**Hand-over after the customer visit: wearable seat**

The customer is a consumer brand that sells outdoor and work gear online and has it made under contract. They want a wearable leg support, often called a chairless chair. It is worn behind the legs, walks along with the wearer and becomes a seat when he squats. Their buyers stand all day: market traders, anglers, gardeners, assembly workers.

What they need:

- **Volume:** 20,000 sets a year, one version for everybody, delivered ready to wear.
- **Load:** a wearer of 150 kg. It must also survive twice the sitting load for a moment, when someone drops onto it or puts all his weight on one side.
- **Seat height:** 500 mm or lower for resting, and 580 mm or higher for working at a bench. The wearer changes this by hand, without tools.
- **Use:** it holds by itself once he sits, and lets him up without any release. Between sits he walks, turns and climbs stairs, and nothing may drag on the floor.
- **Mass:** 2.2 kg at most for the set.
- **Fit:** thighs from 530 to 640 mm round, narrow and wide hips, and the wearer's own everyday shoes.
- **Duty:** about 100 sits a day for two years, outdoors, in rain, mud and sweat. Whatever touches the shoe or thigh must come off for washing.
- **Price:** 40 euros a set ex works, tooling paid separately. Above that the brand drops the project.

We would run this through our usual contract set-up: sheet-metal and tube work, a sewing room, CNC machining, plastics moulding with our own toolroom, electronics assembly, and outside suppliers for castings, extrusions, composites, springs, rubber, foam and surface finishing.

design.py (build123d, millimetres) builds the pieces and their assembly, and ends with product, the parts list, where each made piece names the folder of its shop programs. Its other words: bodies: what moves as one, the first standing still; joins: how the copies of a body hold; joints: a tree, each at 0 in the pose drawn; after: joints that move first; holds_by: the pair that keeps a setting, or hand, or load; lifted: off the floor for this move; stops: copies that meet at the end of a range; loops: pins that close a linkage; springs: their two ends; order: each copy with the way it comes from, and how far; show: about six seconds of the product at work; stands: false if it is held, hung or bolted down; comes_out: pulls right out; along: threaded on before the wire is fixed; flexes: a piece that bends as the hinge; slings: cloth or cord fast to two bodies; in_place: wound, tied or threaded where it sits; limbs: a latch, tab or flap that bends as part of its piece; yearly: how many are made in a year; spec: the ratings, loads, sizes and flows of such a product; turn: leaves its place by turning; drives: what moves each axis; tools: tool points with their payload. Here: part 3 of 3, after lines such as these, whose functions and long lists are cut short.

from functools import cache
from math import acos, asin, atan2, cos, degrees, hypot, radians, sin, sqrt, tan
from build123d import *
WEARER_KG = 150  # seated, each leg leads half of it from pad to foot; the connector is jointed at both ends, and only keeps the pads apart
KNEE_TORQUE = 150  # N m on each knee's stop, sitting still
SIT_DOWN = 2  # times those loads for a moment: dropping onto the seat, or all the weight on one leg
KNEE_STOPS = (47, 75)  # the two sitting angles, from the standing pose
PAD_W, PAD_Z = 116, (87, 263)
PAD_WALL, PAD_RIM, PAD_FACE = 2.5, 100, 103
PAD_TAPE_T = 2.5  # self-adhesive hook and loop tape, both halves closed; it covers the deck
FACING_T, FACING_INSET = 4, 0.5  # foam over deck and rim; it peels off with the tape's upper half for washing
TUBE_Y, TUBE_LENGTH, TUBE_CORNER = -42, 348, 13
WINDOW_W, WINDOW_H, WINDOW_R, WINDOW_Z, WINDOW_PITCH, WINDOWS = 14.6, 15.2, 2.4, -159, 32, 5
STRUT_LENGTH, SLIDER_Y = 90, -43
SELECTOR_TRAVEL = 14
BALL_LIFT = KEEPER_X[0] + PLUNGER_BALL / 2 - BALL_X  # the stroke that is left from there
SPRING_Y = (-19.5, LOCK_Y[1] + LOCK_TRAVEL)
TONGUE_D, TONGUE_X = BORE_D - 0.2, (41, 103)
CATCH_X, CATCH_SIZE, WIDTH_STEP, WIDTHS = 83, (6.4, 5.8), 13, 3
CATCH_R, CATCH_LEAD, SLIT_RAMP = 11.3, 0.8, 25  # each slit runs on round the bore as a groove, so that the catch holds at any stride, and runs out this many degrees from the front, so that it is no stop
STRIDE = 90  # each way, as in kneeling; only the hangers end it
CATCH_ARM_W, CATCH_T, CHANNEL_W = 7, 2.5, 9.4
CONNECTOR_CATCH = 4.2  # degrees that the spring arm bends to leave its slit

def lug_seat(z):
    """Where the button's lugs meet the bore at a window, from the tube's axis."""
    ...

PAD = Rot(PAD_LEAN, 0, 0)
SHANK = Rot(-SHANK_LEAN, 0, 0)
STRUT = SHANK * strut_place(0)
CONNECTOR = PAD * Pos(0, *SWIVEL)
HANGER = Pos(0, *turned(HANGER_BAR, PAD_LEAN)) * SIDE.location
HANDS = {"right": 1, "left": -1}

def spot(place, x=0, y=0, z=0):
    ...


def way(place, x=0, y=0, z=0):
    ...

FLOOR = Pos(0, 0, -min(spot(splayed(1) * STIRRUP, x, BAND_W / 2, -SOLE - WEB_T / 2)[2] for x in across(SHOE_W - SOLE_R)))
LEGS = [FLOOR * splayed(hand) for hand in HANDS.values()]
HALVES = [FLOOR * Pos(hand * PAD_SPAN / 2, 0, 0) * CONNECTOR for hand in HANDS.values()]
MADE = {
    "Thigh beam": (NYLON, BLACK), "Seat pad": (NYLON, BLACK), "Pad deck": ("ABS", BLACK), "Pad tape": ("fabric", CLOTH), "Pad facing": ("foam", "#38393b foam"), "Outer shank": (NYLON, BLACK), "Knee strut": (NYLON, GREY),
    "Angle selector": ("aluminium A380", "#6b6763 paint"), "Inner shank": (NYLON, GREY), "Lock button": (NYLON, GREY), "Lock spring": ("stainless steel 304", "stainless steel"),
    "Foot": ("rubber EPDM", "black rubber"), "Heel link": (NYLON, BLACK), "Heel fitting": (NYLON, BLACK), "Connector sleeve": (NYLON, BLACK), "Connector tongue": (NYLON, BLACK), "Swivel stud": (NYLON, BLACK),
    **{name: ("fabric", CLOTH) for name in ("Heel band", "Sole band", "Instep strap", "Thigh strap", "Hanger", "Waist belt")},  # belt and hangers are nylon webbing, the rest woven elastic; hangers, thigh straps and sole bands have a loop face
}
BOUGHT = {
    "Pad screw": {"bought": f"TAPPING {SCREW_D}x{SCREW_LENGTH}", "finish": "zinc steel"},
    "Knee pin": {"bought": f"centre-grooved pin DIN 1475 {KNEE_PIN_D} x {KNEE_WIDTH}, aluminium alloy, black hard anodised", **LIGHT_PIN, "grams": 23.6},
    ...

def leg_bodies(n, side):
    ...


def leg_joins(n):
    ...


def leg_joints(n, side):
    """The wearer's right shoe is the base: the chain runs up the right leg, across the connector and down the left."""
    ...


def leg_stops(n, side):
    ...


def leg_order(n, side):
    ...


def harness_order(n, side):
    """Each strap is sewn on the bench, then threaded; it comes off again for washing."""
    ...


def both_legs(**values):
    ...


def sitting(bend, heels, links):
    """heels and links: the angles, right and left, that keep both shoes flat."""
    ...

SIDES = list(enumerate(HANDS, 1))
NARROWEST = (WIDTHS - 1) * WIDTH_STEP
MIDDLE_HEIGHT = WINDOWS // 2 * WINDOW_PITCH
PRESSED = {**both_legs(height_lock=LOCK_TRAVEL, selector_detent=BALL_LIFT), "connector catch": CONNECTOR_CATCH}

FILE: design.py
CAUGHT = {**both_legs(height_lock=lug_seat(WINDOW_Z - MIDDLE_HEIGHT) - lug_seat(WINDOW_Z), selector_detent=0), "connector catch": 0}  # the bore narrows toward the foot

product = {
    "name": "Wearable leg support exoskeleton (chairless chair)",
    "yearly": 20000,
    "pieces": {**{name: {"folder": name.lower().replace(" ", "_"), "material": material, "finish": finish} for name, (material, finish) in MADE.items()}, **BOUGHT},
    "bodies": {**leg_bodies(1, "right"), **leg_bodies(2, "left"), "waist belt": ["Waist belt-1", "Buckle socket-1", "Buckle plug-1"]},
    "joins": [*leg_joins(1), *leg_joins(2), ["Waist belt-1", "Buckle socket-1", "sew"], ["Waist belt-1", "Buckle plug-1", "linked"]],  # the belt is laced through the plug's bars, which hold its length
    "joints": [
        *leg_joints(1, "right"),
        # Only the slide waits for the catch to be pressed; the turn is always free
        {"name": "pad connector", "type": "turn-slide", "on": "right connector", "moves": "left connector", "at": spot(FLOOR * CONNECTOR), "axis": [1, 0, 0],
         "range": {"slide": [0, NARROWEST], "turn": [-STRIDE, STRIDE]}, "after": {"connector catch": CONNECTOR_CATCH}, "holds_by": ["Connector tongue-1", "Connector sleeve-1"], "comes_out": True, "lifted": True},
        *leg_joints(2, "left")[5::-1], *leg_joints(2, "left")[6:],
        {"name": "hanger", "type": "hinge", "on": "right thigh", "moves": "waist belt", "at": spot(LEGS[0] * HANGER), "axis": [-1, 0, 0], "range": [-10, 60], "flexes": "Hanger-1", "holds_by": "load"},
    ],
    "stops": [stop for n, side in SIDES for stop in leg_stops(n, side)],
    # The strut's foot has no pin: it slides between the shank's back wall and rails
    "loops": [{"between": [f"{side} outer shank", f"{side} strut"], "type": "slot", "at": spot(LEGS[n - 1] * STRUT, z=-STRUT_LENGTH), "axis": way(LEGS[n - 1], x=1), "along": way(LEGS[n - 1] * SHANK, z=1)} for n, side in SIDES],
    "limbs": [
        {"name": "connector catch", "of": "Connector tongue-1", "box": [[TONGUE_X[0] + 2, -CATCH_R - 0.5, -4], [CATCH_X + CATCH_SIZE[0] / 2 + 0.5, 0, 4]],
         "at": spot(HALVES[1], TONGUE_X[0] + 1, (CATCH_T - TONGUE_D) / 2), "axis": way(HALVES[1], z=1), "range": [0, CONNECTOR_CATCH]},
    ],
    "slings": [["Hanger-2", "waist belt", "left thigh"]],
    "springs": [{"copy": f"Lock spring-{n}", "from": [f"{side} inner shank", spot(LEGS[n - 1] * SHANK, 0, TUBE_Y + SPRING_Y[1], WINDOW_Z)],
                 "to": [f"{side} lock button", spot(LEGS[n - 1] * SHANK, 0, TUBE_Y + SPRING_Y[0], WINDOW_Z)]} for n, side in SIDES],
    "order": [
        *leg_order(1, "right"),
        {"group": "left leg", "steps": leg_order(2, "left")}, {"put": ["@left leg"], "from": [-1, 0, 0], "travel": 45},
        *harness_order(1, "right"), *harness_order(2, "left"),
        {"put": ["Waist belt-1"], "in_place": "threaded"}, {"put": ["Buckle socket-1", "Buckle plug-1"], "along": "Waist belt-1"},
    ],
    "show": [
        {"move": {"pad connector.turn": -25, "left knee": 25, "left link pivot": 25}, "seconds": 0.5},  # a stride, and a step up a stair
        {"move": {"pad connector.turn": 60, "left knee": 55, "left link pivot": 5}, "seconds": 0.7},
        {"move": {"pad connector.turn": 0, "left knee": 0, "left link pivot": 0, "left splay": 30, "left roll": 10, **PRESSED}, "seconds": 0.6},  # a side step
        {"move": {"left splay": 0, "left roll": 0, "pad connector.slide": WIDTH_STEP, **both_legs(telescope=MIDDLE_HEIGHT, angle_selector=SELECTOR_TRAVEL)}, "seconds": 0.7},  # width, height and angle are set
        {"move": CAUGHT, "seconds": 0.2},
        {"move": {**sitting(KNEE_STOPS[0], (99.5, 98.5), (103.5, 102.5)), "right splay": 3, "pad connector.turn": 0.5, "hanger": 40}, "seconds": 1.1},  # the high perch
        {"move": {**sitting(20, (70, 70), (62, 62)), "hanger": 25, **both_legs(selector_detent=BALL_LIFT)}, "seconds": 0.5},
        {"move": both_legs(angle_selector=0), "seconds": 0.3},
        {"move": {**sitting(KNEE_STOPS[1], (101.5, 103), (115.5, 112.5)), "pad connector.turn": 4, "hanger": 55, **CAUGHT}, "seconds": 1.1},  # the low seat
        {"move": {}, "seconds": 0.3},
        {"move": {**sitting(0, (0, 0), (0, 0)), "right splay": 0, "pad connector.turn": 0, "hanger": 0}, "seconds": 1.1},
    ],
    "drives": [],  # The wearer moves every axis: there is no motor, gas spring, cell, board, sensor or cable.
    "tools": [{"on": f"Pad facing-{n}", "at": spot(LEGS[n - 1] * PAD, 0, PAD_FACE + PAD_TAPE_T + FACING_T, sum(PAD_Z) / 2), "payload_kg": WEARER_KG / 2} for n, _ in SIDES],
    "stands": False,
    "spec": {
        "grams": 2030, "use": "outdoor",
        "loads": [{"joint": f"{side} knee", "newton_metres": SIT_DOWN * KNEE_TORQUE} for side in HANDS],
    },
}
